**Background**

Our small turbomolecular pumps need a drive controller: a box that takes 24 V DC and supplies the three-phase current for the pump's brushless motor. Instrument builders will fit it beside the pump or in a cabinet, often in clean rooms. We expect to sell 2,000 a year.

We assemble and test electronics in-house. Regular suppliers cover machining, castings, mouldings, sheet metal, profiles, circuit boards, cables, finishing, and printed and cut goods.

**Goals**

- Run the pump from 24 V DC ±5%, drawing up to 7 A continuously.
- Start by a remote contact or a bus command, and show power, status and error.
- Let the installer set and read a bus address from 1 to 125 with the power off.
- Let a technician remove the electronics with hand tools, without unsoldering.
- Reach a factory cost near €180, with no more than €15,000 of mechanical tooling.

**Constraints**

- Envelope: 115 mm wide, 55 mm high and 125 mm deep, including connectors but not cable plugs. Mass: at most 0.7 kg.
- Mounting: M4 screws in two rows 63.8 mm apart; their spacing along a row varies between customers. The opposite face needs the same pattern for brackets. Nothing may stand proud of the mounting face, which is metal-backed and may take the heat.
- Existing cables at one end: pump, 15-way D-sub; bus, 9-way D-sub; supply, three-pin size-16 round connector with an M19 x 1 thread. At the other end: remote control, 9-way D-sub, and the indicators. The unit has sockets to IEC 60807-3, with locking posts 33.3 mm (15-way) and 25.0 mm (9-way) apart. Cable hoods are up to 15 mm thick.
- Each connector must withstand 100 N: plugs pushed home, or a hand leaning on the supply connector.
- Air at 10 to 45 °C, dry. The unit must not blow air about, and is wiped with alcohol when unplugged.
- Protection to IP20.

**Design reasoning**

**What the brief loads**

The supply path carries 7 A. I choose 60 V, 10 milliohm MOSFETs for the motor bridge, so each loses 7² x 0.01 = 0.49 W while it carries 7 A, and six lose at most about 3 W. With the converters and protection I estimate 6 W in all. No fan is allowed, so this heat goes into the mounting face.

The worst pull on the mounting comes from 100 N lifting the supply connector, which sits near one corner. The box then tips about its far end, and with the mounting nuts 50 mm apart in each slot, the nearest takes about 140 N.

**Two boards, one above the other**

The power circuit needs a board of 93 x 95 mm and the control circuit one of 61 x 79.5 mm, together about 13,700 mm². A single board in a case at the envelope's limits could be about 108 x 108 mm, or 11,700 mm². It doesn't fit. The cable end is also too narrow for one row: the two socket flanges, the inlet and two address switches add up to 122 mm.

So the boards are stacked. The pump socket stands on the power board, and the bus socket hangs under the control board. The spacing follows from the cable hoods. With 26 mm standoffs and stock sockets, whose axes lie 6.3 and 3.6 mm from their boards, the axes are 26 - 6.3 - 3.6 = 16.1 mm apart. Two 15 mm hoods then clear each other by 1.1 mm; a 25 mm standoff would leave 0.1 mm.

The control board stops short on the inlet's side, because the tail of the inlet's top screw passes through its level. A 2 x 15 pin header links the boards.

**A case that is also the mounting rail**

Customers' screws share a row spacing but not a pitch along the row, which calls for continuous slots. A folded case would need separate rails. Die casting would spend more than the tooling allowance. Milling from solid would start with a 1.3 kg block to leave 0.34 kg. An extruded profile gives slots, screw channels and board guides in one die, so the cost aim settles it. The material is aluminium 6063-T6; the same section in steel would weigh about 1 kg alone.

The section is 100 x 50 mm with 3 mm side walls. Each T-slot is 5 mm deep with a 4.8 mm mouth, for DIN 557 M4 square nuts. The floor is 7 mm thick, which leaves 2 mm above the slots. Under 140 N, each 1.5 mm lip carries 70 N about 0.8 mm from its root: 6 x 70 x 0.8 / (7 x 1.5²) = 21 MPa. Tightening governs instead. It presses the lips against the flat mounting face, so they can't bend, but each nut bears on only 2 x 1.1 x 7 = 15.4 mm² of them. The 3 N m usual for M4 pulls with 3 / (0.2 x 0.004) = 3,750 N, or about 240 MPa, above the alloy's yield of about 170 MPa. The mounting instructions must therefore limit the torque to 1.5 N m, which gives about 120 MPa.

Six channels at M3 core size take the end screws. They open outwards, so the die needs no thin closed cores there. The profile is sawn, milled on its ends and cooling face, drilled, tapped, tumbled and given a clear conversion coat.

**Getting heat to the floor**

Upright transistors clamped to a wall would need clips and insulators fitted inside a closed tube. I solder surface-mounted ones to the power board instead, over filled vias, and put an aluminium 6061-T6 spreader beneath them. It is 20 x 64 x 8 mm and sits in a recess where the floor is 3 mm thick.

A soft pad between board and spreader insulates the live copper. The board seats on the spreader's ends, so one milled bed, 0.8 mm deep, sets the squeeze of the 1 mm pad at 20%. Under one transistor's body of 41 mm², at 3 W/mK, the pad adds 0.0008 / (3 x 0.000041) = 6.5 K/W. A soft pad filling the 4 mm from board to ordinary floor would add five times that, and would drag along the floor as the boards slide in. With vias, spreader and grease I estimate 11 K/W a device, or 5 to 6 K at full current.

The spreader lies off centre, so the board overhangs it by about 50 mm on one side. Two pressed-in pillars tie that side to the floor.

**Sliding in without wiping off the grease**

The guides are 2.8 mm apart for a 1.6 mm board. Slid in upside down, the board rides on the upper guides and the greased spreader clears the floor by 0.6 mm. Turned over, it drops into place. The floor screws pass through 4 mm holes, so the stack can shift 0.5 mm to suit the sockets. Their heads sit at least 0.25 mm below the cooling face.

**End plates that follow the sockets**

The plates are 1.5 mm aluminium 5052-H32. Laser cutting needs no tool, and two different plates at 2,000 a year don't justify one. The end screws' holes are countersunk, and the plates are anodised with the contact areas masked, so bare metal under screws and socket shells closes the shield.

The sockets' height comes from the board stack, so the posts pass through upright slots, 3.8 x 3.2 mm, and are tightened last. Notches keep the T-slots open at the ends. The plates stop 0.3 mm short of the top and bottom faces, so the mounting face seats flat.

**Address, indicators and earth**

A row of small levers would have to be read as binary. Two 16-position rotary switches hold the address as two digits, cover 256 values and need no power.

With plain knobs the installer would need a diagram to set and read them. So each knob has a dial marked 0 to F, read against a 1 mm notch above it in the rear plate, which the laser cuts with the rest. The grip bar is 5.6 mm long, because one right across the 9.4 mm dial would hide digits at both its ends. The rating label prints the rule: with the notches upward, the address is 16 times the left digit plus the right, and A to F count as 10 to 15. Address 1 is thus 01, and 125 is 7D, or 7 x 16 + 13.

Three LEDs in one right-angle holder shine through the front plate.

The earth pin is wired to a tag on the tail of one inlet screw, between toothed washers on bare plate. Connectors, switches, LEDs, standoffs and fasteners are all stock parts.

**Order of assembly**

1. Press the pillars into the power board, populate both boards with the sockets held in a jig, and test them.
2. Stick the pad to the spreader, screw on the power board, then plug in and screw down the control board.
3. Fit the inlet, earth tag and wires to the rear plate.
4. Grease the spreader, slide the stack in upside down and turn the case over.
5. Fit the rear plate, plug in the supply lead at the open front, and fit the front plate.
6. Tighten the floor screws, then the locking posts.
7. Test under load, stick on the labels and slide in the nuts.

In reverse order the stack comes out without unsoldering.

**Check against the brief**

- Envelope: met, 100.1 x 50 x 111.8 mm over label, posts and inlet barrel.
- Mass: met by calculation, about 0.58 kg with wires and board parts.
- Supply of 7 A at 24 V ±5%: inlet pins are rated 10 A. Pump contacts are rated 5 A, so each phase needs at least two. Running at 22.8 to 25.2 V and temperatures at 45 °C are to be tested.
- Start and indication: provided for in the circuit, to be tested with firmware, which is separate work.
- Address: met. The switches hold it without power, their dials are read against the plate's notches, and the rule on the rating label turns 01 to 7D into 1 to 125.
- Service: met, the supply lead unplugs and screws hold the rest. The unit must first come off its mounting, which covers the floor screws.
- Mounting: met, slots 63.8 mm apart on both faces, nothing proud of the cooling face. The four nuts supplied are for the lower slots; brackets on top need their own.
- Cables: met, standard post spacings and 16.1 mm between axes for 15 mm hoods. Thicker hoods must average 16 mm or less.
- 100 N on connectors: slot lips at 21 MPa against 170 MPa at yield, provided that the mounting torque is limited as above. On the inlet, 100 N acting 7 mm out puts at most 24 N on the top screw. The plates around the socket windows are to be tested, and so is the inlet with a plug fitted, which lengthens the lever.
- No blown air: met, there is no fan or vent.
- Wiping with alcohol: to be tested on the labels' print and the knobs.
- IP20: met, no opening into the case admits even a 3 mm probe.
- Cost and tooling: not costed, and to be priced against €180 and €15,000 before release. The single profile die, laser-cut plates and stock connectors serve them.

Some weak spots stay open. Only 0.9 mm of plate stands between the 9-way windows and their post slots. The largest end screw heads stand 0.2 mm proud, because the plate edge limits the countersink. The inlet screws hold in three turns of thread, so their torque must be limited, to a value still to be set by test. A customer's mounting screw may enter no more than 5 mm before it meets the slot's bottom, which the mounting instructions must state too.

design.py (build123d, millimetres) builds the pieces and their assembly, and ends with product, the parts list, where each made piece names the folder of its shop programs. Its other words: bodies: what moves as one, the first standing still; joins: how the copies of a body hold; joints: a tree, each at 0 in the pose drawn; after: joints that move first; holds_by: the pair that keeps a setting, or hand, or load; stops: copies that meet at the end of a range; order: each copy with the way it comes from, and how far; show: about six seconds of the product at work; comes_out: pulls right out; along: threaded on before the wire is fixed; yearly: how many are made in a year; spec: the ratings, loads, sizes and flows of such a product; harnesses: wires and cables with their ends, holds and runs, cut to length.

FILE: design.py
"""24 V frequency converter for a turbomolecular pump."""
from math import radians, tan

from build123d import *


# Housing and end plates
WIDTH, HEIGHT, DEPTH, CORNER = 100, 50, 100, 2
PLATE, PLATE_SHORT = 1.5, 0.3  # the plates end short of the slotted faces, so that these seat flat
LENGTH = DEPTH - 2 * PLATE
WALL, FLOOR, ROOF, ROOT, SLIDE_PLAY = 3, 7, 6.6, 0.6, 1.1  # inner section
GUIDE, GUIDE_REACH, GUIDE_GAP = 1.6, 2, 2.8  # board guides
SLOT_PITCH, SLOT_MOUTH, SLOT_WIDTH, SLOT_DEPTH, LIP = 63.8, 4.8, 7.5, 5, 1.5  # T-slots for DIN 557 M4 nuts
NOTCH, EDGE = 8, 0.4
CHANNEL_PITCH, CHANNEL_INSET, CHANNEL_OPENING = 44, 3.4, 60
CHANNEL_TAP, CHANNEL_MOUTH = 12, 3.8
CASE_SCREWS = [(x, z) for z in (CHANNEL_INSET, HEIGHT - CHANNEL_INSET) for x in (-CHANNEL_PITCH, 0, CHANNEL_PITCH)]

# Fasteners
M3, M3_PITCH, M3_CORE, M3_CLOSE = 3, 0.5, 2.5, 3.2
M3_HEAD, M3_HEAD_H, M3_RIM = 5.5, 1.65, 0.4  # the largest ISO 7046 head
COUNTERSINK = 5.9  # as wide as the plates' edges allow
HEAD_TOP = M3_RIM - (COUNTERSINK - M3_HEAD) / 2
CROSS_D, CROSS_WING, CROSS_DEPTH = 3.2, 0.8, 1.8
BUTTON_D, BUTTON_H, BUTTON_KEY = 5.7, 1.65, 2  # ISO 7380 head
FLOOR_HOLE, FLOOR_BORE, FLOOR_SEAT = 4, 7, 1.9  # the floor screws float by 0.5, so the sockets place the boards
CASE_SCREW = 12
INLET_SCREW, BUTTON_SCREW = 10, 8
TOOTHED_D, TOOTHED, WAVE_D, WAVE, M3_AF, M3_NUT = 6, 0.4, 7, 0.5, 5.5, 2.4  # the washers as pressed flat
M4, M4_PITCH, NUT_SIDE, NUT_HEIGHT, NUT_Y = 4, 0.7, 7, 3.2, 25
NUTS = [(x, y) for x in (-SLOT_PITCH / 2, SLOT_PITCH / 2) for y in (-NUT_Y, NUT_Y)]

# Heat path: the MOSFETs' tabs, vias through the board, pad, spreader, floor
SPREADER_X, SPREADER_W, SPREADER_L, SPREADER_T = 15, 20, 64, 8
RAMP, RAMP_ANGLE = 1.5, 30  # a lead-in under each end
MOUNT_ACROSS, MOUNT_ALONG = 11, 54
MOUNTS = [(x, y) for y in (-MOUNT_ALONG / 2, MOUNT_ALONG / 2) for x in (-MOUNT_ACROSS / 2, MOUNT_ACROSS / 2)]
ANCHORS = [(0, -MOUNT_ALONG / 2), (0, MOUNT_ALONG / 2)]
SPREADER_SCREWS = [(SPREADER_X + x, y) for x, y in MOUNTS]
FLOOR_SCREWS = [(SPREADER_X + x, y) for x, y in ANCHORS]
PAD_L, PAD_T, PAD_BED_L, PAD_BED = 44, 1, 46, 0.8  # the board seats on the spreader's ends and squeezes the pad into its bed
FET_BODY, FET_TAB, FET_LEG, FET_LEG_PITCH = (6.2, 6.6, 2.4), (1, 5.4, 0.5), (2.8, 0.8, 0.5), 4.56  # TO-252 on its solder
FET_PITCH, PHASE_PITCH = 12, 15  # a pair to each phase
FETS = [(SPREADER_X + x, y) for y in (-PHASE_PITCH, 0, PHASE_PITCH) for x in (-FET_PITCH / 2, FET_PITCH / 2)]

# Boards; the control board hangs with its parts downward
BOARD, LEAD, LEAD_HOLE, TAIL, GRID = 1.6, 0.6, 1, 3, 2.54
POWER_W, END_GAP = 93, 1
BOARD_END = LENGTH / 2 - END_GAP
PILLARS = [(-23, y) for y in (-25, 25)]  # they fix the power board's heavy side to the floor
PILLAR_D, PILLAR_HOLE, PILLAR_SHANK, PILLAR_SEAT = 5.6, 4.2, 1.5, 4
CONTROL_LEFT, CONTROL_RIGHT, CONTROL_FRONT = -17, 44, -32
STANDOFF, STANDOFFS = 26, [(x, y) for x in (-12, 39) for y in (-27, 27)]
LINK_X, LINK_ROWS, LINK_SOCKET, LINK_ENTRY = 40, 15, 8.5, 6
POWER_Z = WALL + SPREADER_T
POWER_TOP = POWER_Z + BOARD
CONTROL_Z = POWER_TOP + STANDOFF

# Right-angle D-sub sockets to IEC 60807-3, shells E (9 ways) and A (15 ways)
POST_PITCH, FLANGE_W, SHELL_W, WINDOW_W = {9: 25, 15: 33.3}, {9: 30.8, 15: 39.1}, {9: 16.3, 15: 24.7}, {9: 20, 15: 27.2}
FLANGE_H, FLANGE_T, WINDOW_H = 12.5, 0.8, 11.4
SHELL_H, SHELL_L, SHELL_R, SHELL_T, SHELL_SLOPE, SHELL_STEP = 7.9, 6.2, 2.5, 0.4, 10, 0.9
WAY_PITCH, ROW_PITCH, WAY_D, WAY_MOUTH = 2.77, 2.84, 1.1, 1.7
# The 9-way ones are of the low-profile Euro pattern (ERNI TMC), the 15-way one of the US pattern (0.318 inch):
# the axis over the board, the first row of tails behind the flange's face, and the pitch of the rows
DSUB_AXIS, FIRST_ROW, TAIL_ROWS = {9: 3.6, 15: 6.3}, {9: 10.3, 15: 8.1}, {9: GRID, 15: ROW_PITCH}
LOCK_BACK = {count: FIRST_ROW[count] + TAIL_ROWS[count] / 2 for count in FIRST_ROW}
BEHIND_LOCKS = 3.2
UNC4, UNC4_PITCH, POST_AF, POST_L, POST_STUD, RIVET_D, RIVET_L = 2.84, 0.635, 4.75, 4.8, 6, 4.6, 5.5  # 4-40 UNC, 3/16 hexagon
POST_SLOT = 3.8  # upright slots under the posts take up the height of the board stack

# Places on the plates, each seen from outside: to the right of the middle, and up
X1 = (28, POWER_TOP + DSUB_AXIS[9])
X3 = (-23.3, POWER_TOP + DSUB_AXIS[15])
X105 = (-28.2, CONTROL_Z - DSUB_AXIS[9])
X4 = (30.3, 28.2)
LED_X, LED_Z, LED_PITCH, LED_D, LED_HOLE = 8, 14, 3, 1.9, 2.2
LED_GAP, LED_BACK, LED_HOLDER = 0.5, 4, (4.6, 9.5, 10.5)
LEDS = [(LED_X, LED_Z + level * LED_PITCH) for level in range(3)]
SWITCH_AXIS, SWITCH_W, SWITCH_L, SPINDLE = 5, 10, 9, 3
SWITCH_MIDDLE, SWITCH_PITCH = -1.7, 4 * GRID
SWITCHES = [(SWITCH_MIDDLE + side * SWITCH_PITCH / 2, CONTROL_Z - SWITCH_AXIS) for side in (-1, 1)]
KNOB_D, KNOB_HOLE, KNOB_WAIST, KNOB_T, KNOB_FACE, KNOB_TOP, DETENT = 9.4, 10.4, 6, 1.8, 1, 3.2, 22.5
KNOB_BAR, KNOB_SLOT = (2.7, 5.6, 0.6), (1.1, 3.8, 2)  # short enough to leave the dial's digits in sight
DIAL_MARK = 1  # a notch in the rear plate above each dial
DIGIT_W, DIGIT_H, DIGIT_R, STROKE, STROKE_DEPTH = 0.6, 1, 3.8, 0.2, 0.2
STROKES = [(0, 2), (1, 1), (1, -1), (0, -2), (-1, -1), (-1, 1), (0, 0)]  # a digit's seven: clockwise from the top, then the middle
DIGITS = bytes.fromhex("3f065b4f666d7d077f6f777c395e7971")  # the strokes of 0 to F, one bit for each
FIRST_LEAD = 4  # from a board's edge to the first leads of the LEDs and switches

# Supply inlet: round size-16 flange connector
INLET_FLANGE, INLET_FLANGE_T, INLET_PCD = 32, 2, 25.6
BARREL_D, BARREL_BORE, BARREL_L, KEY_D = 19, 16.5, 7, 3.6
SPIGOT_D, SPIGOT_L, INLET_HOLE, INLET_FLOOR, CUP_END = 18.5, 2.8, 19, 2, 12
INLET_BACK_D, INLET_BACK = 16, 7  # a nut driver passes it on its way to the earth stud
PIN_D, PIN_PCD, PIN_TIP, PIN_SLIT = 3, 7.6, 5, 0.4
INSERT_D, INSERT_T, INLET_LIP, PIN_COLLAR = 14, 4, 0.5, 4  # a rolled lip holds the insert, and collars hold the pins in it
TAG_T, TAG_W, TAG_REACH, TAG_L, TAG_EYE = 0.5, 3.6, 5.5, 9, 2  # the earth's solder tag
SUPPLY_PAIR, SUPPLY_END, EARTH_WIRE = 72, 19, 32  # free lengths; the supply leads are plugged in at the open front end
FORK = [-32, 18, 29]  # where the tied pair parts for the inlet's pins
INLET_SCREWS = PolarLocations(INLET_PCD / 2, 3, 90).locations
INLET_PINS = PolarLocations(PIN_PCD / 2, 3, 90).locations  # minus, earth, plus

# Labels on the right wall: length, height, and y and z of the middle
LABEL_T, LABEL_R = 0.1, 1
RATING_LABEL, SERIAL_LABEL, WARNING_LABEL = (55, 19, -17.5, 18), (27, 13, 28.5, 35.5), (36, 25, 29, 14.5)

FRONT = Plane.XZ.offset(LENGTH / 2).location
REAR = Rot(0, 0, 180) * FRONT
RIGHT = Plane.YZ.offset(WIDTH / 2).location
INLET = REAR * Pos(*X4, PLATE)
EARTH_STUD = REAR * Pos(*X4) * Pos(INLET_SCREWS[2].position) * Rot(180, 0, 0)  # the tail of an inlet screw
UP = (Align.CENTER, Align.CENTER, Align.MIN)
DOWN = (Align.CENTER, Align.CENTER, Align.MAX)
ON_BOARD = (Align.CENTER, Align.MIN, Align.MAX)


def ways(count, rows=ROW_PITCH):
    """A D-sub's contacts in the order of their numbers, the long row uppermost."""
    return [((k - (count - 1) / 2) * WAY_PITCH / 2, (-1) ** k * rows / 2) for row in (0, 1) for k in range(row, count, 2)]


def tails(count):
    return ways(count, -TAIL_ROWS[count])


def posts(count, at=(0, 0)):
    return [(at[0] + side * POST_PITCH[count] / 2, at[1]) for side in (-1, 1)]


def led_leads(level):
    """Across, and back from the board's edge; likewise for a switch."""
    return [(side * GRID / 2, FIRST_LEAD + level * GRID) for side in (-1, 1)]


SWITCH_LEADS = [(k * GRID, FIRST_LEAD + row * GRID) for row in (0, 1) for k in (-1, 0, 1)]


# Made pieces

def housing_section():
    with BuildSketch() as section:
        RectangleRounded(WIDTH, HEIGHT, CORNER)
        with Locations((0, (FLOOR - ROOF) / 2)):
            Rectangle(WIDTH - 2 * WALL, HEIGHT - FLOOR - ROOF, mode=Mode.SUBTRACT)
        with Locations((SPREADER_X, WALL - HEIGHT / 2)):  # the spreader's bed
            Rectangle(SPREADER_W + 2 * SLIDE_PLAY, FLOOR, align=(Align.CENTER, Align.MIN), mode=Mode.SUBTRACT)
        with Locations((0, POWER_Z + (BOARD - HEIGHT) / 2)):
            with GridLocations(WIDTH - 2 * WALL - GUIDE_REACH, GUIDE_GAP + GUIDE, 2, 2):
                Rectangle(GUIDE_REACH, GUIDE)
        fillet(section.face().inner_wires()[0].vertices(), ROOT)
        with GridLocations(SLOT_PITCH, HEIGHT - SLOT_DEPTH - LIP, 2, 2):
            RectangleRounded(SLOT_WIDTH, SLOT_DEPTH - LIP, EDGE, mode=Mode.SUBTRACT)
        with GridLocations(SLOT_PITCH, HEIGHT - LIP, 2, 2):
            Rectangle(SLOT_MOUTH, LIP, mode=Mode.SUBTRACT)
        with PolarLocations(HEIGHT / 2 - CHANNEL_INSET, 2, 90), GridLocations(0, CHANNEL_PITCH, 1, 3):
            flare = CHANNEL_INSET * tan(radians(CHANNEL_OPENING / 2))
            Circle(M3_CORE / 2, mode=Mode.SUBTRACT)
            Polygon((0, 0), (CHANNEL_INSET, -flare), (CHANNEL_INSET, flare), align=None, mode=Mode.SUBTRACT)
    return Pos(0, HEIGHT / 2) * section.face()


def make_housing():
    with BuildPart() as part:
        with BuildSketch(Plane.XZ):
            add(housing_section())
        extrude(amount=LENGTH / 2, both=True)
        with Locations(FRONT, REAR), Locations(*CASE_SCREWS):
            CounterSinkHole(M3 / 2, CHANNEL_MOUTH / 2, CHANNEL_TAP, 90)
        for screws, seat in ((FLOOR_SCREWS, FLOOR_SEAT), (PILLARS, PILLAR_SEAT)):
            with Locations(*screws), Locations(Rot(180, 0, 0)):
                CounterBoreHole(FLOOR_HOLE / 2, FLOOR_BORE / 2, seat, FLOOR)
    return part.part


def plate_blank(sockets):
    """An end plate's outline with the windows and post holes of its D-sub sockets."""
    with BuildSketch() as blank:
        with Locations((0, HEIGHT / 2)):
            RectangleRounded(WIDTH, HEIGHT - 2 * PLATE_SHORT, CORNER)
            with GridLocations(SLOT_PITCH, HEIGHT, 2, 2):
                RectangleRounded(NOTCH, 2 * SLOT_DEPTH, EDGE, mode=Mode.SUBTRACT)
        for count, at in sockets:
            with Locations(at):
                RectangleRounded(WINDOW_W[count], WINDOW_H, EDGE, mode=Mode.SUBTRACT)
            with Locations(*posts(count, at)):
                SlotOverall(POST_SLOT, M3_CLOSE, rotation=90, mode=Mode.SUBTRACT)
    return blank.face()


def front_blank():
    return plate_blank([(9, X1)])


def rear_blank():
    with BuildSketch() as blank:
        add(plate_blank([(15, X3), (9, X105)]))
        with Locations(X4):
            Circle(INLET_HOLE / 2, mode=Mode.SUBTRACT)
        with Locations(*SWITCHES):
            Circle(KNOB_HOLE / 2, mode=Mode.SUBTRACT)
            with Locations((0, KNOB_HOLE / 2)):
                Rectangle(DIAL_MARK, 2 * DIAL_MARK, mode=Mode.SUBTRACT)
        with Locations((SWITCH_MIDDLE, CONTROL_Z - SWITCH_AXIS)):
            Rectangle(SWITCH_PITCH, KNOB_WAIST, mode=Mode.SUBTRACT)
    return blank.face()


def make_front_plate():
    with BuildPart() as part:
        extrude(front_blank(), PLATE)
        with Locations((0, 0, PLATE)), Locations(*CASE_SCREWS):
            CounterSinkHole(CHANNEL_MOUTH / 2, COUNTERSINK / 2, PLATE, 90)
        with Locations(*LEDS):
            Hole(LED_HOLE / 2)
    return part.part


def make_rear_plate():
    with BuildPart() as part:
        extrude(rear_blank(), PLATE)
        with Locations((0, 0, PLATE)), Locations(*CASE_SCREWS):
            CounterSinkHole(CHANNEL_MOUTH / 2, COUNTERSINK / 2, PLATE, 90)
        with Locations(X4), Locations(*INLET_SCREWS):
            Hole(M3 / 2)
    return part.part


def make_spreader():
    with BuildPart() as part:
        Box(SPREADER_W, SPREADER_L, SPREADER_T, align=UP)
        underside = part.faces().sort_by(Axis.Z)[0]
        chamfer(underside.edges().filter_by(Axis.X), RAMP / tan(radians(RAMP_ANGLE)), RAMP, reference=underside)
        with Locations((0, 0, SPREADER_T)):
            Box(SPREADER_W, PAD_BED_L, PAD_BED, align=DOWN, mode=Mode.SUBTRACT)
        with Locations(*MOUNTS, *ANCHORS):
            Hole(M3 / 2)
    return part.part


def make_thermal_pad():
    with BuildPart() as part:
        with BuildSketch():
            RectangleRounded(SPREADER_W, PAD_L, CORNER)
        extrude(amount=PAD_T)
    return part.part


def make_label(label):
    with BuildPart() as part:
        with BuildSketch():
            RectangleRounded(*label[:2], LABEL_R)
        extrude(amount=LABEL_T)
    return part.part


def dsub_holes(count):
    """A socket's holes in a board whose edge lies toward +y."""
    with BuildSketch() as holes:
        with Locations(*tails(count)):
            Circle(LEAD_HOLE / 2)
        with Locations(*posts(count)):
            Circle(M3_CLOSE / 2)
    return Pos(0, LENGTH / 2 - LOCK_BACK[count]) * holes.sketch


def make_power_board():
    with BuildPart() as part:
        with BuildSketch():
            Rectangle(POWER_W, 2 * BOARD_END)
            with Locations(*SPREADER_SCREWS, *STANDOFFS):
                Circle(M3_CLOSE / 2, mode=Mode.SUBTRACT)
            with Locations(*PILLARS):
                Circle(PILLAR_HOLE / 2, mode=Mode.SUBTRACT)
            add(Pos(X1[0], 0) * Rot(0, 0, 180) * dsub_holes(9), mode=Mode.SUBTRACT)
            add(Pos(-X3[0], 0) * dsub_holes(15), mode=Mode.SUBTRACT)
            with Locations((LINK_X, 0)), GridLocations(GRID, GRID, 2, LINK_ROWS):
                Circle(LEAD_HOLE / 2, mode=Mode.SUBTRACT)
            with Locations((LED_X, -BOARD_END)), Locations(*[lead for level in range(3) for lead in led_leads(level)]):
                Circle(LEAD_HOLE / 2, mode=Mode.SUBTRACT)
        extrude(amount=BOARD)
    return part.part


def make_control_board():
    """Drawn with its parts upward, so that its x runs against the product's."""
    with BuildPart() as part:
        with BuildSketch():
            with Locations((-CONTROL_RIGHT, CONTROL_FRONT)):
                Rectangle(CONTROL_RIGHT - CONTROL_LEFT, BOARD_END - CONTROL_FRONT, align=Align.MIN)
            with Locations(*[(-x, y) for x, y in STANDOFFS]):
                Circle(M3_CLOSE / 2, mode=Mode.SUBTRACT)
            add(Pos(X105[0], 0) * dsub_holes(9), mode=Mode.SUBTRACT)
            with Locations((-LINK_X, 0)), GridLocations(GRID, GRID, 2, LINK_ROWS):
                Circle(LEAD_HOLE / 2, mode=Mode.SUBTRACT)
            with Locations(*[(x + across, BOARD_END - back) for x, _ in SWITCHES for across, back in SWITCH_LEADS]):
                Circle(LEAD_HOLE / 2, mode=Mode.SUBTRACT)
        extrude(amount=BOARD)
    return part.part


# Bought units on the plates: z points outward from the plate's inner face, and their board lies toward -y

def d_outline(count, grow=0):
    with BuildSketch() as outline:
        Trapezoid(SHELL_W[count] - 2 * SHELL_R, SHELL_H - 2 * SHELL_R, 90 - SHELL_SLOPE, rotation=180)
        offset(amount=SHELL_R + grow)
    return outline.sketch


def make_dsub_shell(count):
    with BuildPart() as part:
        with BuildSketch():
            RectangleRounded(FLANGE_W[count], FLANGE_H, 1)
        extrude(amount=-FLANGE_T)
        extrude(d_outline(count, SHELL_STEP), SHELL_STEP)
        extrude(d_outline(count), SHELL_L)
        extrude(d_outline(count, -SHELL_T), SHELL_L, both=True, mode=Mode.SUBTRACT)
        with Locations(*posts(count)):
            Cylinder(RIVET_D / 2, RIVET_L, align=DOWN)
            Hole(UNC4 / 2)
    return part.part


def make_dsub_insert(count):
    axis = DSUB_AXIS[count]
    with BuildPart() as part:
        with Locations((0, -axis, -FLANGE_T)):
            Box(FLANGE_W[count], axis + FLANGE_H / 2 - 1, LOCK_BACK[count] + BEHIND_LOCKS - FLANGE_T, align=ON_BOARD)
        extrude(Pos(0, 0, -FLANGE_T) * d_outline(count, -SHELL_T), FLANGE_T + SHELL_L)
        with Locations(*posts(count)):
            Hole(RIVET_D / 2, RIVET_L)
        with Locations((0, 0, SHELL_L)), Locations(*ways(count)):
            CounterSinkHole(WAY_D / 2, WAY_MOUTH / 2, SHELL_L, 90)
        with BuildSketch(Plane.XZ.offset(axis)), Locations((0, -LOCK_BACK[count])):
            with Locations(*tails(count)):
                Circle(LEAD / 2)
            with Locations(*posts(count)):  # board locks
                Rectangle(M3, LEAD)
        extrude(amount=TAIL)
    return part.part


def make_post():
    with BuildPart() as part:
        Cylinder(0.6 * POST_AF, POST_L, align=UP)
        chamfer(part.edges().sort_by(Axis.Z)[-1], 0.6)
        with BuildSketch():
            RegularPolygon(POST_AF / 2, 6, major_radius=False)
        extrude(amount=POST_L, mode=Mode.INTERSECT)
        Cylinder(UNC4 / 2, POST_STUD, align=DOWN)
        with Locations((0, 0, POST_L)):
            Hole(UNC4 / 2, POST_L - 1)
    return part.part


def make_led(level):
    height = LEDS[level][1] - POWER_TOP
    with BuildPart() as part:
        with Locations((0, 0, -LED_BACK)):
            Box(GRID + LEAD, LED_D, LED_D, align=UP)
            Cylinder(LED_D / 2, LED_BACK - LED_GAP, align=UP)
        fillet(part.edges().sort_by(Axis.Z)[-1], 0.4 * LED_D)
        for across, back in led_leads(level):
            with Locations((across, LEAD / 2, -END_GAP - back - LEAD / 2)):
                Box(LEAD, LEAD, END_GAP + back + LEAD - LED_BACK, align=(Align.CENTER, Align.MAX, Align.MIN))
                Box(LEAD, height + TAIL, LEAD, align=(Align.CENTER, Align.MAX, Align.MIN))
    return part.part


def make_led_holder():
    with BuildPart() as part:
        with Locations((0, 0, -END_GAP)):
            Box(*LED_HOLDER, align=ON_BOARD)
        for level, (_, z) in enumerate(LEDS):
            add(Pos(0, z - POWER_TOP) * make_led(level), mode=Mode.SUBTRACT)
    return part.part


def make_switch():
    with BuildPart() as part:
        with Locations((0, -SWITCH_AXIS, -END_GAP)):
            Box(SWITCH_W, SWITCH_AXIS + SWITCH_W / 2, SWITCH_L, align=ON_BOARD)
        Hole(SPINDLE / 2 + 0.05, SWITCH_L / 2)
        with BuildSketch(Plane.XZ.offset(SWITCH_AXIS)), Locations(*[(x, -END_GAP - back) for x, back in SWITCH_LEADS]):
            Circle(LEAD / 2)
        extrude(amount=TAIL)
    return part.part


def digit_strokes(upright):
    """Places of the upright or the level strokes on a dial, whose digit k comes to the top after k detents."""
    return [Rot(0, 0, -k * DETENT) * Pos(x * DIGIT_W / 2, DIGIT_R + y * DIGIT_H / 4)
            for k, strokes in enumerate(DIGITS) for bit, (x, y) in enumerate(STROKES) if strokes >> bit & 1 and bool(x) == upright]


def make_knob():
    with BuildPart() as part:
        with Locations((0, 0, KNOB_FACE)):
            Cylinder(KNOB_D / 2, KNOB_T, align=DOWN)
        with BuildSketch():
            RectangleRounded(*KNOB_BAR)
        extrude(amount=KNOB_TOP)
        with Locations((0, 0, KNOB_TOP)):
            Box(*KNOB_SLOT, align=DOWN, mode=Mode.SUBTRACT)
        with BuildSketch(Plane.XY.offset(KNOB_FACE)):
            with Locations(*digit_strokes(False)):
                Rectangle(DIGIT_W + STROKE, STROKE)
            with Locations(*digit_strokes(True)):
                Rectangle(STROKE, DIGIT_H / 2 + STROKE)
        extrude(amount=-STROKE_DEPTH, mode=Mode.SUBTRACT)
        Cylinder(SPINDLE / 2, SWITCH_L / 2, align=DOWN)
    return part.part


def make_inlet_shell():
    """The inlet's three parts have z = 0 on the plate's outer face."""
    with BuildPart() as part:
        Cylinder(INLET_FLANGE / 2, INLET_FLANGE_T, align=UP)
        chamfer(part.edges().sort_by(Axis.Z)[-1], 0.1)
        Cylinder(BARREL_D / 2, BARREL_L, align=UP)
        chamfer(part.edges().sort_by(Axis.Z)[-1], EDGE)
        Cylinder(SPIGOT_D / 2, SPIGOT_L, align=DOWN)
        Cylinder(INLET_BACK_D / 2, INLET_BACK, align=DOWN)
        with Locations((0, 0, BARREL_L)):
            Hole(BARREL_BORE / 2, BARREL_L + INLET_FLOOR)
            CounterBoreHole(INSERT_D / 2 - INLET_LIP, INSERT_D / 2, BARREL_L + INLET_FLOOR + INSERT_T)
        with Locations((0, 0, INLET_FLANGE_T)), Locations(*INLET_SCREWS):
            CounterSinkHole(M3_CLOSE / 2, COUNTERSINK / 2, INLET_FLANGE_T, 90)
        with BuildSketch(Plane.XY.offset(-INLET_FLOOR)):  # polarising key
            with Locations((0, -BARREL_BORE / 2)):
                SlotOverall(KEY_D + 1, KEY_D, rotation=90)
            Circle(SPIGOT_D / 2 - EDGE, mode=Mode.INTERSECT)
        extrude(amount=INLET_FLOOR + PIN_TIP)
    return part.part


def make_inlet_insert():
    pin = make_inlet_pin()
    with BuildPart() as part:
        with Locations((0, 0, -INLET_FLOOR)):
            Cylinder(INSERT_D / 2, INSERT_T, align=DOWN)
        with Locations(*INLET_PINS):
            add(pin, mode=Mode.SUBTRACT)
    return part.part


def make_inlet_pin():
    with BuildPart() as part:
        with Locations((0, 0, PIN_TIP)):
            Cylinder(PIN_D / 2, PIN_TIP + CUP_END, align=DOWN)
            fillet(part.edges().sort_by(Axis.Z)[-1], 1)
            Box(PIN_SLIT, PIN_D, PIN_TIP, align=DOWN, mode=Mode.SUBTRACT)
        with Locations((0, 0, -INLET_FLOOR - INSERT_T / 2)):
            Cylinder(PIN_COLLAR / 2, INSERT_T / 2)
    return part.part


# Bought parts inside, and fasteners

def make_mosfet():
    with BuildPart() as part:
        Box(*FET_BODY, align=UP)
        with Locations(((FET_BODY[0] + FET_TAB[0]) / 2, 0)):
            Box(*FET_TAB, align=UP)
        with Locations((-(FET_BODY[0] + FET_LEG[0]) / 2, 0)), GridLocations(0, FET_LEG_PITCH, 1, 2):
            Box(*FET_LEG, align=UP)
    return part.part


def make_earth_tag():
    with BuildPart() as part:
        with BuildSketch():
            Circle(TOOTHED_D / 2)
            Rectangle(TAG_W, TAG_REACH, align=(Align.CENTER, Align.MIN))
            Circle(M3_CLOSE / 2, mode=Mode.SUBTRACT)
        extrude(amount=TAG_T)
        with BuildSketch(Plane.XZ.offset(-TAG_REACH)):
            Rectangle(TAG_W, TAG_L, align=(Align.CENTER, Align.MIN))
            with Locations((0, TAG_L - TAG_EYE)):
                Circle(TAG_EYE / 2, mode=Mode.SUBTRACT)
        extrude(amount=TAG_T)
    return part.part


def make_pillar():
    with BuildPart() as part:
        Cylinder(PILLAR_D / 2, POWER_Z - FLOOR, align=DOWN)
        chamfer(part.edges().sort_by(Axis.Z)[0], EDGE)
        Cylinder(PILLAR_HOLE / 2, PILLAR_SHANK, align=UP)  # drawn at the root of its knurl
        Hole(M3 / 2)
    return part.part


def make_link_header():
    with BuildPart() as part:
        Box(2 * GRID, LINK_ROWS * GRID, GRID, align=UP)
        with Locations((0, 0, -TAIL)), GridLocations(GRID, GRID, 2, LINK_ROWS):
            Box(LEAD, LEAD, TAIL + STANDOFF - LINK_SOCKET + LINK_ENTRY, align=UP)
    return part.part


def make_link_socket():
    with BuildPart() as part:
        Box(2 * GRID, LINK_ROWS * GRID, LINK_SOCKET, align=DOWN)
        with GridLocations(GRID, GRID, 2, LINK_ROWS):
            Box(LEAD, LEAD, TAIL, align=UP)
            with Locations((0, 0, -LINK_SOCKET)):
                Box(LEAD, LEAD, LINK_ENTRY + 1, align=UP, mode=Mode.SUBTRACT)
    return part.part


def cross_recess():
    with BuildPart() as part:
        Cone(CROSS_D / 6, CROSS_D / 2, CROSS_DEPTH, align=DOWN)
        with BuildSketch():
            Rectangle(M3_HEAD, CROSS_WING)
            Rectangle(CROSS_WING, M3_HEAD)
            RegularPolygon(CROSS_D / 3, 4)
        extrude(amount=-CROSS_DEPTH, mode=Mode.INTERSECT)
    return part.part


def make_countersunk_screw(length):
    with BuildPart() as part:
        Cylinder(M3 / 2, length, align=DOWN)
        chamfer(part.edges().sort_by(Axis.Z)[0], M3_PITCH / 2)
        Cylinder(M3_HEAD / 2, M3_RIM, align=DOWN)
        with Locations((0, 0, -M3_RIM)):
            Cone(M3 / 2, M3_HEAD / 2, M3_HEAD_H - M3_RIM, align=DOWN)
        add(cross_recess(), mode=Mode.SUBTRACT)
    return part.part


def make_button_screw(length):
    with BuildPart() as part:
        Cylinder(BUTTON_D / 2, BUTTON_H, align=UP)
        fillet(part.edges().sort_by(Axis.Z)[-1], 1.3)
        Cylinder(M3 / 2, length, align=DOWN)
        with BuildSketch(Plane.XY.offset(BUTTON_H)):
            RegularPolygon(BUTTON_KEY / 2, 6, major_radius=False)
        extrude(amount=-BUTTON_KEY / 2, mode=Mode.SUBTRACT)
    return part.part


def make_ring(outside, height):
    with BuildPart() as part:
        Cylinder(outside / 2, height, align=UP)
        Hole(M3_CLOSE / 2)
    return part.part


def make_nut(sides, across_flats, height, thread):
    with BuildPart() as part:
        with BuildSketch():
            RegularPolygon(across_flats / 2, sides, major_radius=False, rotation=90 + 180 / sides)
        extrude(amount=height)
        Hole(thread / 2)
    return part.part


if __name__ == "__main__":
    case_screw, inlet_screw = make_countersunk_screw(CASE_SCREW), make_countersunk_screw(INLET_SCREW)
    button_screw, pillar = make_button_screw(BUTTON_SCREW), make_pillar()
    post, pin, switch, knob, mosfet = make_post(), make_inlet_pin(), make_switch(), make_knob(), make_mosfet()
    toothed_washer, wave_washer = make_ring(TOOTHED_D, TOOTHED), make_ring(WAVE_D, WAVE)
    standoff, slot_nut = make_nut(6, M3_AF, STANDOFF, M3), make_nut(4, NUT_SIDE, NUT_HEIGHT, M4)
    assembly = Compound(children=[
        Location() * make_housing(),  # Housing-1
        FRONT * make_front_plate(),  # Front plate-1
        REAR * make_rear_plate(),  # Rear plate-1
        *[end * Pos(*at, PLATE + HEAD_TOP) * case_screw for end in (FRONT, REAR) for at in CASE_SCREWS],  # Case screw
        Pos(SPREADER_X, 0, WALL) * make_spreader(),  # Heat spreader-1
        Pos(SPREADER_X, 0, POWER_Z - PAD_BED) * make_thermal_pad(),  # Thermal pad-1
        *[Pos(*at, FLOOR_SEAT) * Rot(180, 0, 0) * button_screw for at in FLOOR_SCREWS],  # Floor screw
        *[Pos(*at, PILLAR_SEAT) * Rot(180, 0, 0) * button_screw for at in PILLARS],  # Floor screw
        *[Pos(*at, POWER_Z) * pillar for at in PILLARS],  # Board pillar
        Pos(0, 0, POWER_Z) * make_power_board(),  # Power board-1
        *[Pos(*at, POWER_TOP) * Rot(0, 0, 180) * mosfet for at in FETS],  # MOSFET
        *[Pos(*at, POWER_TOP) * standoff for at in STANDOFFS],  # Standoff
        *[Pos(*at, z) * wave_washer for z in (POWER_Z - WAVE, CONTROL_Z + BOARD) for at in STANDOFFS],  # Spring washer
        *[Pos(*at, POWER_TOP) * wave_washer for at in SPREADER_SCREWS],  # Spring washer
        *[Pos(*at, POWER_Z - WAVE) * Rot(180, 0, 0) * button_screw for at in STANDOFFS],  # Board screw
        *[Pos(*at, CONTROL_Z + BOARD + WAVE) * button_screw for at in STANDOFFS],  # Board screw
        *[Pos(*at, POWER_TOP + WAVE) * button_screw for at in SPREADER_SCREWS],  # Board screw
        Pos(0, 0, CONTROL_Z + BOARD) * Rot(0, 180, 0) * make_control_board(),  # Control board-1
        Pos(LINK_X, 0, POWER_TOP) * make_link_header(),  # Link header-1
        Pos(LINK_X, 0, CONTROL_Z) * make_link_socket(),  # Link socket-1
        FRONT * Pos(*X1) * make_dsub_shell(9),  # Remote socket shell-1
        FRONT * Pos(*X1) * make_dsub_insert(9),  # Remote socket-1
        REAR * Pos(*X3) * make_dsub_shell(15),  # Pump socket shell-1
        REAR * Pos(*X3) * make_dsub_insert(15),  # Pump socket-1
        REAR * Pos(*X105) * Rot(0, 0, 180) * make_dsub_shell(9),  # Bus socket shell-1
        REAR * Pos(*X105) * Rot(0, 0, 180) * make_dsub_insert(9),  # Bus socket-1
        *[FRONT * Pos(*at, PLATE) * post for at in posts(9, X1)],  # Locking post
        *[REAR * Pos(*at, PLATE) * post for at in posts(15, X3) + posts(9, X105)],  # Locking post
        FRONT * Pos(LED_X, POWER_TOP) * make_led_holder(),  # Indicator holder-1
        FRONT * Pos(*LEDS[0]) * make_led(0),  # Status LED-1
        FRONT * Pos(*LEDS[1]) * make_led(1),  # Power LED-1
        FRONT * Pos(*LEDS[2]) * make_led(2),  # Error LED-1
        *[REAR * Pos(*at) * Rot(0, 0, 180) * switch for at in SWITCHES],  # Address switch
        *[REAR * Pos(*at) * Rot(0, 0, step * DETENT) * knob for step, at in enumerate(SWITCHES, 1)],  # Address knob
        INLET * make_inlet_shell(),  # Inlet shell-1
        INLET * make_inlet_insert(),  # Inlet insert-1
        *[INLET * at * pin for at in INLET_PINS],  # Inlet pin
        *[INLET * at * Pos(0, 0, INLET_FLANGE_T + HEAD_TOP) * inlet_screw for at in INLET_SCREWS],  # Inlet screw
        *[EARTH_STUD * Pos(0, 0, z) * toothed_washer for z in (0, TOOTHED + TAG_T)],  # Toothed washer
        EARTH_STUD * Pos(0, 0, TOOTHED) * make_earth_tag(),  # Earth tag-1
        EARTH_STUD * Pos(0, 0, 2 * TOOTHED + TAG_T) * make_nut(6, M3_AF, M3_NUT, M3),  # Earth nut-1
        *[Pos(*at, LIP) * slot_nut for at in NUTS],  # Slot nut
        RIGHT * Pos(*RATING_LABEL[2:]) * make_label(RATING_LABEL),  # Rating label-1
        RIGHT * Pos(*SERIAL_LABEL[2:]) * make_label(SERIAL_LABEL),  # Serial label-1
        RIGHT * Pos(*WARNING_LABEL[2:]) * make_label(WARNING_LABEL),  # Warning label-1
    ])


def copies(name, last, first=1):
    return [f"{name}-{k}" for k in range(first, last + 1)]


def thread(male, d, pitch, start, end, at=(0, 0)):
    return {"male": male, "d": d, "pitch": pitch, "from": [*at, start], "to": [*at, end]}


def bought(name, material, finish, *threads):
    return {"bought": name, "material": material, "finish": finish, "threads": list(threads)}


def countersunk(length):
    return bought(f"countersunk cross-recess screw ISO 7046 M3x{length}", "steel", "zinc steel", thread(True, M3, M3_PITCH, -M3_HEAD_H, -length))


def dsub(piece, count, kind, colour):
    name = f"D-sub socket {count}-way, right-angle, {kind}, 5 A a contact"
    nuts = [thread(False, UNC4, UNC4_PITCH, 0, -RIVET_L, at) for at in posts(count)]
    return {piece: bought(name, "PBT-GF30 V0", colour), f"{piece} shell": bought(name, "steel", "nickel", *nuts)}


def put(names, way, travel=30):
    return {"put": names, "from": way, "travel": travel}


ABOVE, BELOW, BEFORE, BEHIND = [0, 0, 1], [0, 0, -1], [0, -1, 0], [0, 1, 0]
INDICATOR = "three-level right-angle LED indicator, 2 V 5 mA"
CODE_SWITCH = "rotary code switch, 16 detents, right-angle, with knob and dial marked 0 to F"
ROUND_INLET = "round flange connector size 16, 3 pins, 10 A"
LABELS = ["Rating label-1", "Serial label-1", "Warning label-1"]
NUTS_MEET = NUT_SIDE - 2 * NUT_Y
CUPS = {pole: list((INLET * at * Pos(0, 0, -CUP_END)).position) for pole, at in zip(("minus", "earth", "plus"), INLET_PINS)}
TAG_END = list((EARTH_STUD * Pos(0, TAG_REACH, TOOTHED + TAG_L)).position)

product = {
    "name": "Turbo pump drive controller",
    "yearly": 2000,
    "pieces": {
        "Housing": {"folder": "housing", "material": "aluminium 6063-T6", "finish": "aluminium"},
        "Front plate": {"folder": "front_plate", "material": "aluminium 5052-H32", "finish": "aluminium"},
        "Rear plate": {"folder": "rear_plate", "material": "aluminium 5052-H32", "finish": "aluminium"},
        "Heat spreader": {"folder": "spreader", "material": "aluminium 6061-T6", "finish": "aluminium"},
        "Thermal pad": {"folder": "thermal_pad", "material": "silicone", "finish": "grey rubber"},  # a soft ceramic-filled grade, 3 W/mK, Shore 00 40
        "Power board": {"folder": "power_board", "material": "FR4", "finish": "green plastic"},
        "Control board": {"folder": "control_board", "material": "FR4", "finish": "green plastic"},
        "Rating label": {"folder": "rating_label", "material": "PET", "finish": "black plastic"},  # its print gives the address: 16 x left digit + right digit
        "Serial label": {"folder": "serial_label", "material": "PET", "finish": "white plastic"},
        "Warning label": {"folder": "warning_label", "material": "PET", "finish": "white plastic"},
        # Sockets, switches, LEDs and MOSFETs are each one piece with their metal contacts and leads
        **dsub("Remote socket", 9, "low-profile Euro pattern, black insert", "black plastic"),
        **dsub("Pump socket", 15, "US pattern, white insert", "#deded2 plastic"),
        **dsub("Bus socket", 9, "low-profile Euro pattern, white insert", "white plastic"),
        "Locking post": bought("D-sub jack screw 4-40 UNC with thread-locking patch", "brass", "nickel",
                               thread(True, UNC4, UNC4_PITCH, 0, -POST_STUD), thread(False, UNC4, UNC4_PITCH, POST_L, 1)),
        "Inlet shell": bought(ROUND_INLET, "brass", "nickel", thread(True, BARREL_D, 1, BARREL_L, INLET_FLANGE_T)),
        "Inlet insert": bought(ROUND_INLET, "bakelite", "black plastic"),
        "Inlet pin": bought(ROUND_INLET, "brass", "nickel"),
        "Indicator holder": bought(INDICATOR, "PA6", "black plastic"),
        "Status LED": bought(INDICATOR, "epoxy", "#14501e plastic"),
        "Power LED": bought(INDICATOR, "epoxy", "#6e5a14 plastic"),
        "Error LED": bought(INDICATOR, "epoxy", "#641414 plastic"),
        "Address switch": bought(CODE_SWITCH, "PA6", "black plastic"),
        "Address knob": bought(CODE_SWITCH, "PA6", "#b4b8b4 plastic"),
        "MOSFET": bought("N-channel MOSFET TO-252, 60 V 50 A, 10 milliohm, 0.5 W", "epoxy", "black plastic"),  # the watts are its loss at 7 A
        "Link header": bought(f"board stacking header 2 x {LINK_ROWS}, 2.54 pitch", "phosphor bronze", "gold"),  # separate pins in a plastic strip
        "Link socket": bought(f"board socket 2 x {LINK_ROWS}, 2.54 pitch", "PBT-GF30 V0", "black plastic"),
        "Standoff": bought(f"hexagon standoff M3x{STANDOFF}, female both ends", "brass", "nickel", thread(False, M3, M3_PITCH, 0, STANDOFF)),
        "Board pillar": bought(f"broaching standoff for circuit boards M3x{POWER_Z - FLOOR}, knurled shank", "steel", "zinc steel",
                               thread(False, M3, M3_PITCH, FLOOR - POWER_Z, PILLAR_SHANK)),
        "Earth tag": bought("solder tag M3, angled, tinned", "brass", "nickel"),
        "Toothed washer": bought("toothed lock washer DIN 6798 A M3", "steel", "zinc steel"),
        "Earth nut": {"bought": "ISO4032 M3"},
        "Slot nut": bought("square nut DIN 557 M4", "steel", "zinc steel", thread(False, M4, M4_PITCH, 0, NUT_HEIGHT)),
        "Case screw": countersunk(CASE_SCREW),  # with a thread-locking patch
        "Inlet screw": countersunk(INLET_SCREW),  # with a thread-locking patch
        "Spring washer": {"bought": "DIN137 M3"},
        "Floor screw": {"bought": f"ISO7380 M3x{BUTTON_SCREW}"},  # with a thread-locking patch
        "Board screw": {"bought": f"ISO7380 M3x{BUTTON_SCREW}"},
    },
    "bodies": {"case": ["Housing-1"], "high knob": ["Address knob-1"], "low knob": ["Address knob-2"],
               **{f"nut {k}": [f"Slot nut-{k}"] for k in (1, 2, 3, 4)}},
    "joins": [  # the solder holds the metal leads; pad and labels are self-adhesive
        *[[name, "Power board-1", "solder"] for name in ["Remote socket-1", "Pump socket-1", "Link header-1", "Status LED-1", "Power LED-1", "Error LED-1", *copies("MOSFET", 6)]],
        *[[name, "Control board-1", "solder"] for name in ["Bus socket-1", "Link socket-1", *copies("Address switch", 2)]],
        *[[name, "Power board-1", "press"] for name in copies("Board pillar", 2)],
        ["Thermal pad-1", "Heat spreader-1", "glue"],
        *[[name, "Housing-1", "glue"] for name in LABELS],
    ],
    "joints": [
        *[{"name": f"address {digit}", "type": "hinge", "on": "case", "moves": f"{digit} knob", "at": [-x, LENGTH / 2, z], "axis": BEHIND,
           "holds_by": [f"Address switch-{k}", f"Address knob-{k}"]}
          for k, digit, (x, z) in zip((1, 2), ("high", "low"), SWITCHES)],
        # Until the user's screws clamp them, the nuts slide from their neighbour to the slot's end, where they tip out
        *[{"name": f"nut {k}", "type": "slide", "on": "case", "moves": f"nut {k}", "at": [x, y, LIP], "axis": BEHIND if y > 0 else BEFORE,
           "range": [NUTS_MEET, LENGTH / 2 - NUT_Y], "comes_out": True}
          for k, (x, y) in enumerate(NUTS, 1)],
    ],
    "stops": [{"joint": f"nut {k}", "at": NUTS_MEET, "between": [f"Slot nut-{k}", f"Slot nut-{other}"]} for k, other in enumerate((2, 1, 4, 3), 1)],
    "harnesses": [
        {"name": "Earth", "after": "Earth nut-1",
         "ends": {"inlet": {"on": "Inlet pin-2", "by": "solder", "at": CUPS["earth"], "out": BEFORE},
                  "case": {"on": "Earth tag-1", "by": "solder", "at": TAG_END, "out": BEFORE}},
         "runs": [["inlet", EARTH_WIRE, "case"]],
         "wires": [["PE", "inlet.1", "case.1", "AWG16 silicone green-yellow"]]},
        {"name": "Supply", "after": "Earth nut-1",
         "ends": {"board": {"board": "Power board-1", "ref": "J4", "after": "@rear"},
                  "minus": {"on": "Inlet pin-1", "by": "solder", "at": CUPS["minus"], "out": BEFORE},
                  "plus": {"on": "Inlet pin-3", "by": "solder", "at": CUPS["plus"], "out": BEFORE}},
         "holds": {"fork": {"at": FORK, "along": BEHIND}},
         "runs": [{"via": ["board", SUPPLY_PAIR, "fork"], "cover": "ties"}, ["fork", SUPPLY_END, "minus"], ["fork", SUPPLY_END, "plus"]],
         "wires": [["+24V", "board.1", "plus.1", "AWG16 silicone red", 7],
                   ["GND", "board.2", "minus.1", "AWG16 silicone black", 7]]},
    ],
    "order": [  # the sockets are soldered in a jig that holds their flanges where the plates will be
        {"group": "control", "steps": [
            {"put": ["Control board-1"]},
            put(["Bus socket-1", "Bus socket shell-1"], BELOW),
            put(["Address switch-1", "Address knob-1"], BELOW),
            put(["Address switch-2", "Address knob-2"], BELOW),
            put(["Link socket-1"], BELOW)]},
        {"group": "power", "steps": [
            {"put": ["Power board-1"]},
            put(copies("Board pillar", 2), BELOW),
            put(copies("MOSFET", 6), ABOVE),
            put(["Remote socket-1", "Remote socket shell-1"], ABOVE),
            put(["Pump socket-1", "Pump socket shell-1"], ABOVE),
            put(["Indicator holder-1", "Status LED-1", "Power LED-1", "Error LED-1"], ABOVE),
            put(["Link header-1"], ABOVE),
            put(copies("Standoff", 4), ABOVE),
            put(copies("Spring washer", 4), BELOW),
            put(copies("Board screw", 4), BELOW)]},
        {"group": "rear", "steps": [
            {"put": ["Rear plate-1"]},
            put(["Inlet shell-1", "Inlet insert-1", *copies("Inlet pin", 3)], BEHIND),
            put(copies("Inlet screw", 3), BEHIND),
            *[put([name], BEFORE) for name in ("Toothed washer-1", "Earth tag-1", "Toothed washer-2", "Earth nut-1")]]},
        {"group": "stack", "steps": [
            {"put": ["Heat spreader-1"]},
            put(["Thermal pad-1"], ABOVE),
            put(["@power"], ABOVE),
            put(copies("Spring washer", 12, 9), ABOVE),
            put(copies("Board screw", 12, 9), ABOVE, 40),
            put(["@control"], ABOVE),
            put(copies("Spring washer", 8, 5), ABOVE),
            put(copies("Board screw", 8, 5), ABOVE)]},
        {"put": ["Housing-1"]},
        # Slid in upside down, the board rides on the upper guides, and the greased spreader meets the floor only at its place
        {"put": ["@stack"], "path": [[0, 0, (GUIDE_GAP - BOARD) / 2], [0, 115, 0]]},
        put(["@rear"], BEHIND),
        put(copies("Case screw", 12, 7), BEHIND),
        put(["Front plate-1"], BEFORE),
        put(copies("Case screw", 6), BEFORE),
        put(copies("Floor screw", 4), BELOW),
        # The posts come last, and clamp the sockets at the height that the floor has given them
        put(copies("Locking post", 6, 3), BEHIND),
        put(copies("Locking post", 2), BEFORE),
        put(LABELS, [1, 0, 0]),
        put(["Slot nut-1", "Slot nut-3"], BEFORE, 40),
        put(["Slot nut-2", "Slot nut-4"], BEHIND, 40),
    ],
    "show": [
        {"move": {"address high": 3 * DETENT}, "seconds": 1.5},
        {"move": {"address low": 10 * DETENT}, "seconds": 2},
        {"light": True, "seconds": 2.5},
    ],
    "spec": {
        "volts": 24, "watts": 170,  # taken from the supply; all but about 6 W goes on to the pump
        "ip": 20, "range_c": [10, 45], "size": [WIDTH, None, HEIGHT],
        "grams": 580,
        "loads": [  # bolted down by the slot nuts: plugs pushed home, and a hand leaning on the supply plug
            {"on": "Remote socket shell-1", "newtons": 100, "way": BEHIND},
            {"on": "Pump socket shell-1", "newtons": 100, "way": BEFORE},
            {"on": "Bus socket shell-1", "newtons": 100, "way": BEFORE},
            {"on": "Inlet shell-1", "newtons": 100, "way": BELOW},
        ],
        "mates": [
            ["Remote socket shell-1", "D-sub 9 female", [X1[0], -DEPTH / 2, X1[1]], BEFORE],
            ["Pump socket shell-1", "D-sub 15 female", [-X3[0], DEPTH / 2, X3[1]], BEHIND],
            ["Bus socket shell-1", "D-sub 9 female", [-X105[0], DEPTH / 2, X105[1]], BEHIND],
            ["Inlet shell-1", "M19x1", [-X4[0], DEPTH / 2 + BARREL_L, X4[1]], BEHIND],
            *[[name, "M4"] for name in copies("Slot nut", 4)],
        ],
    },
}
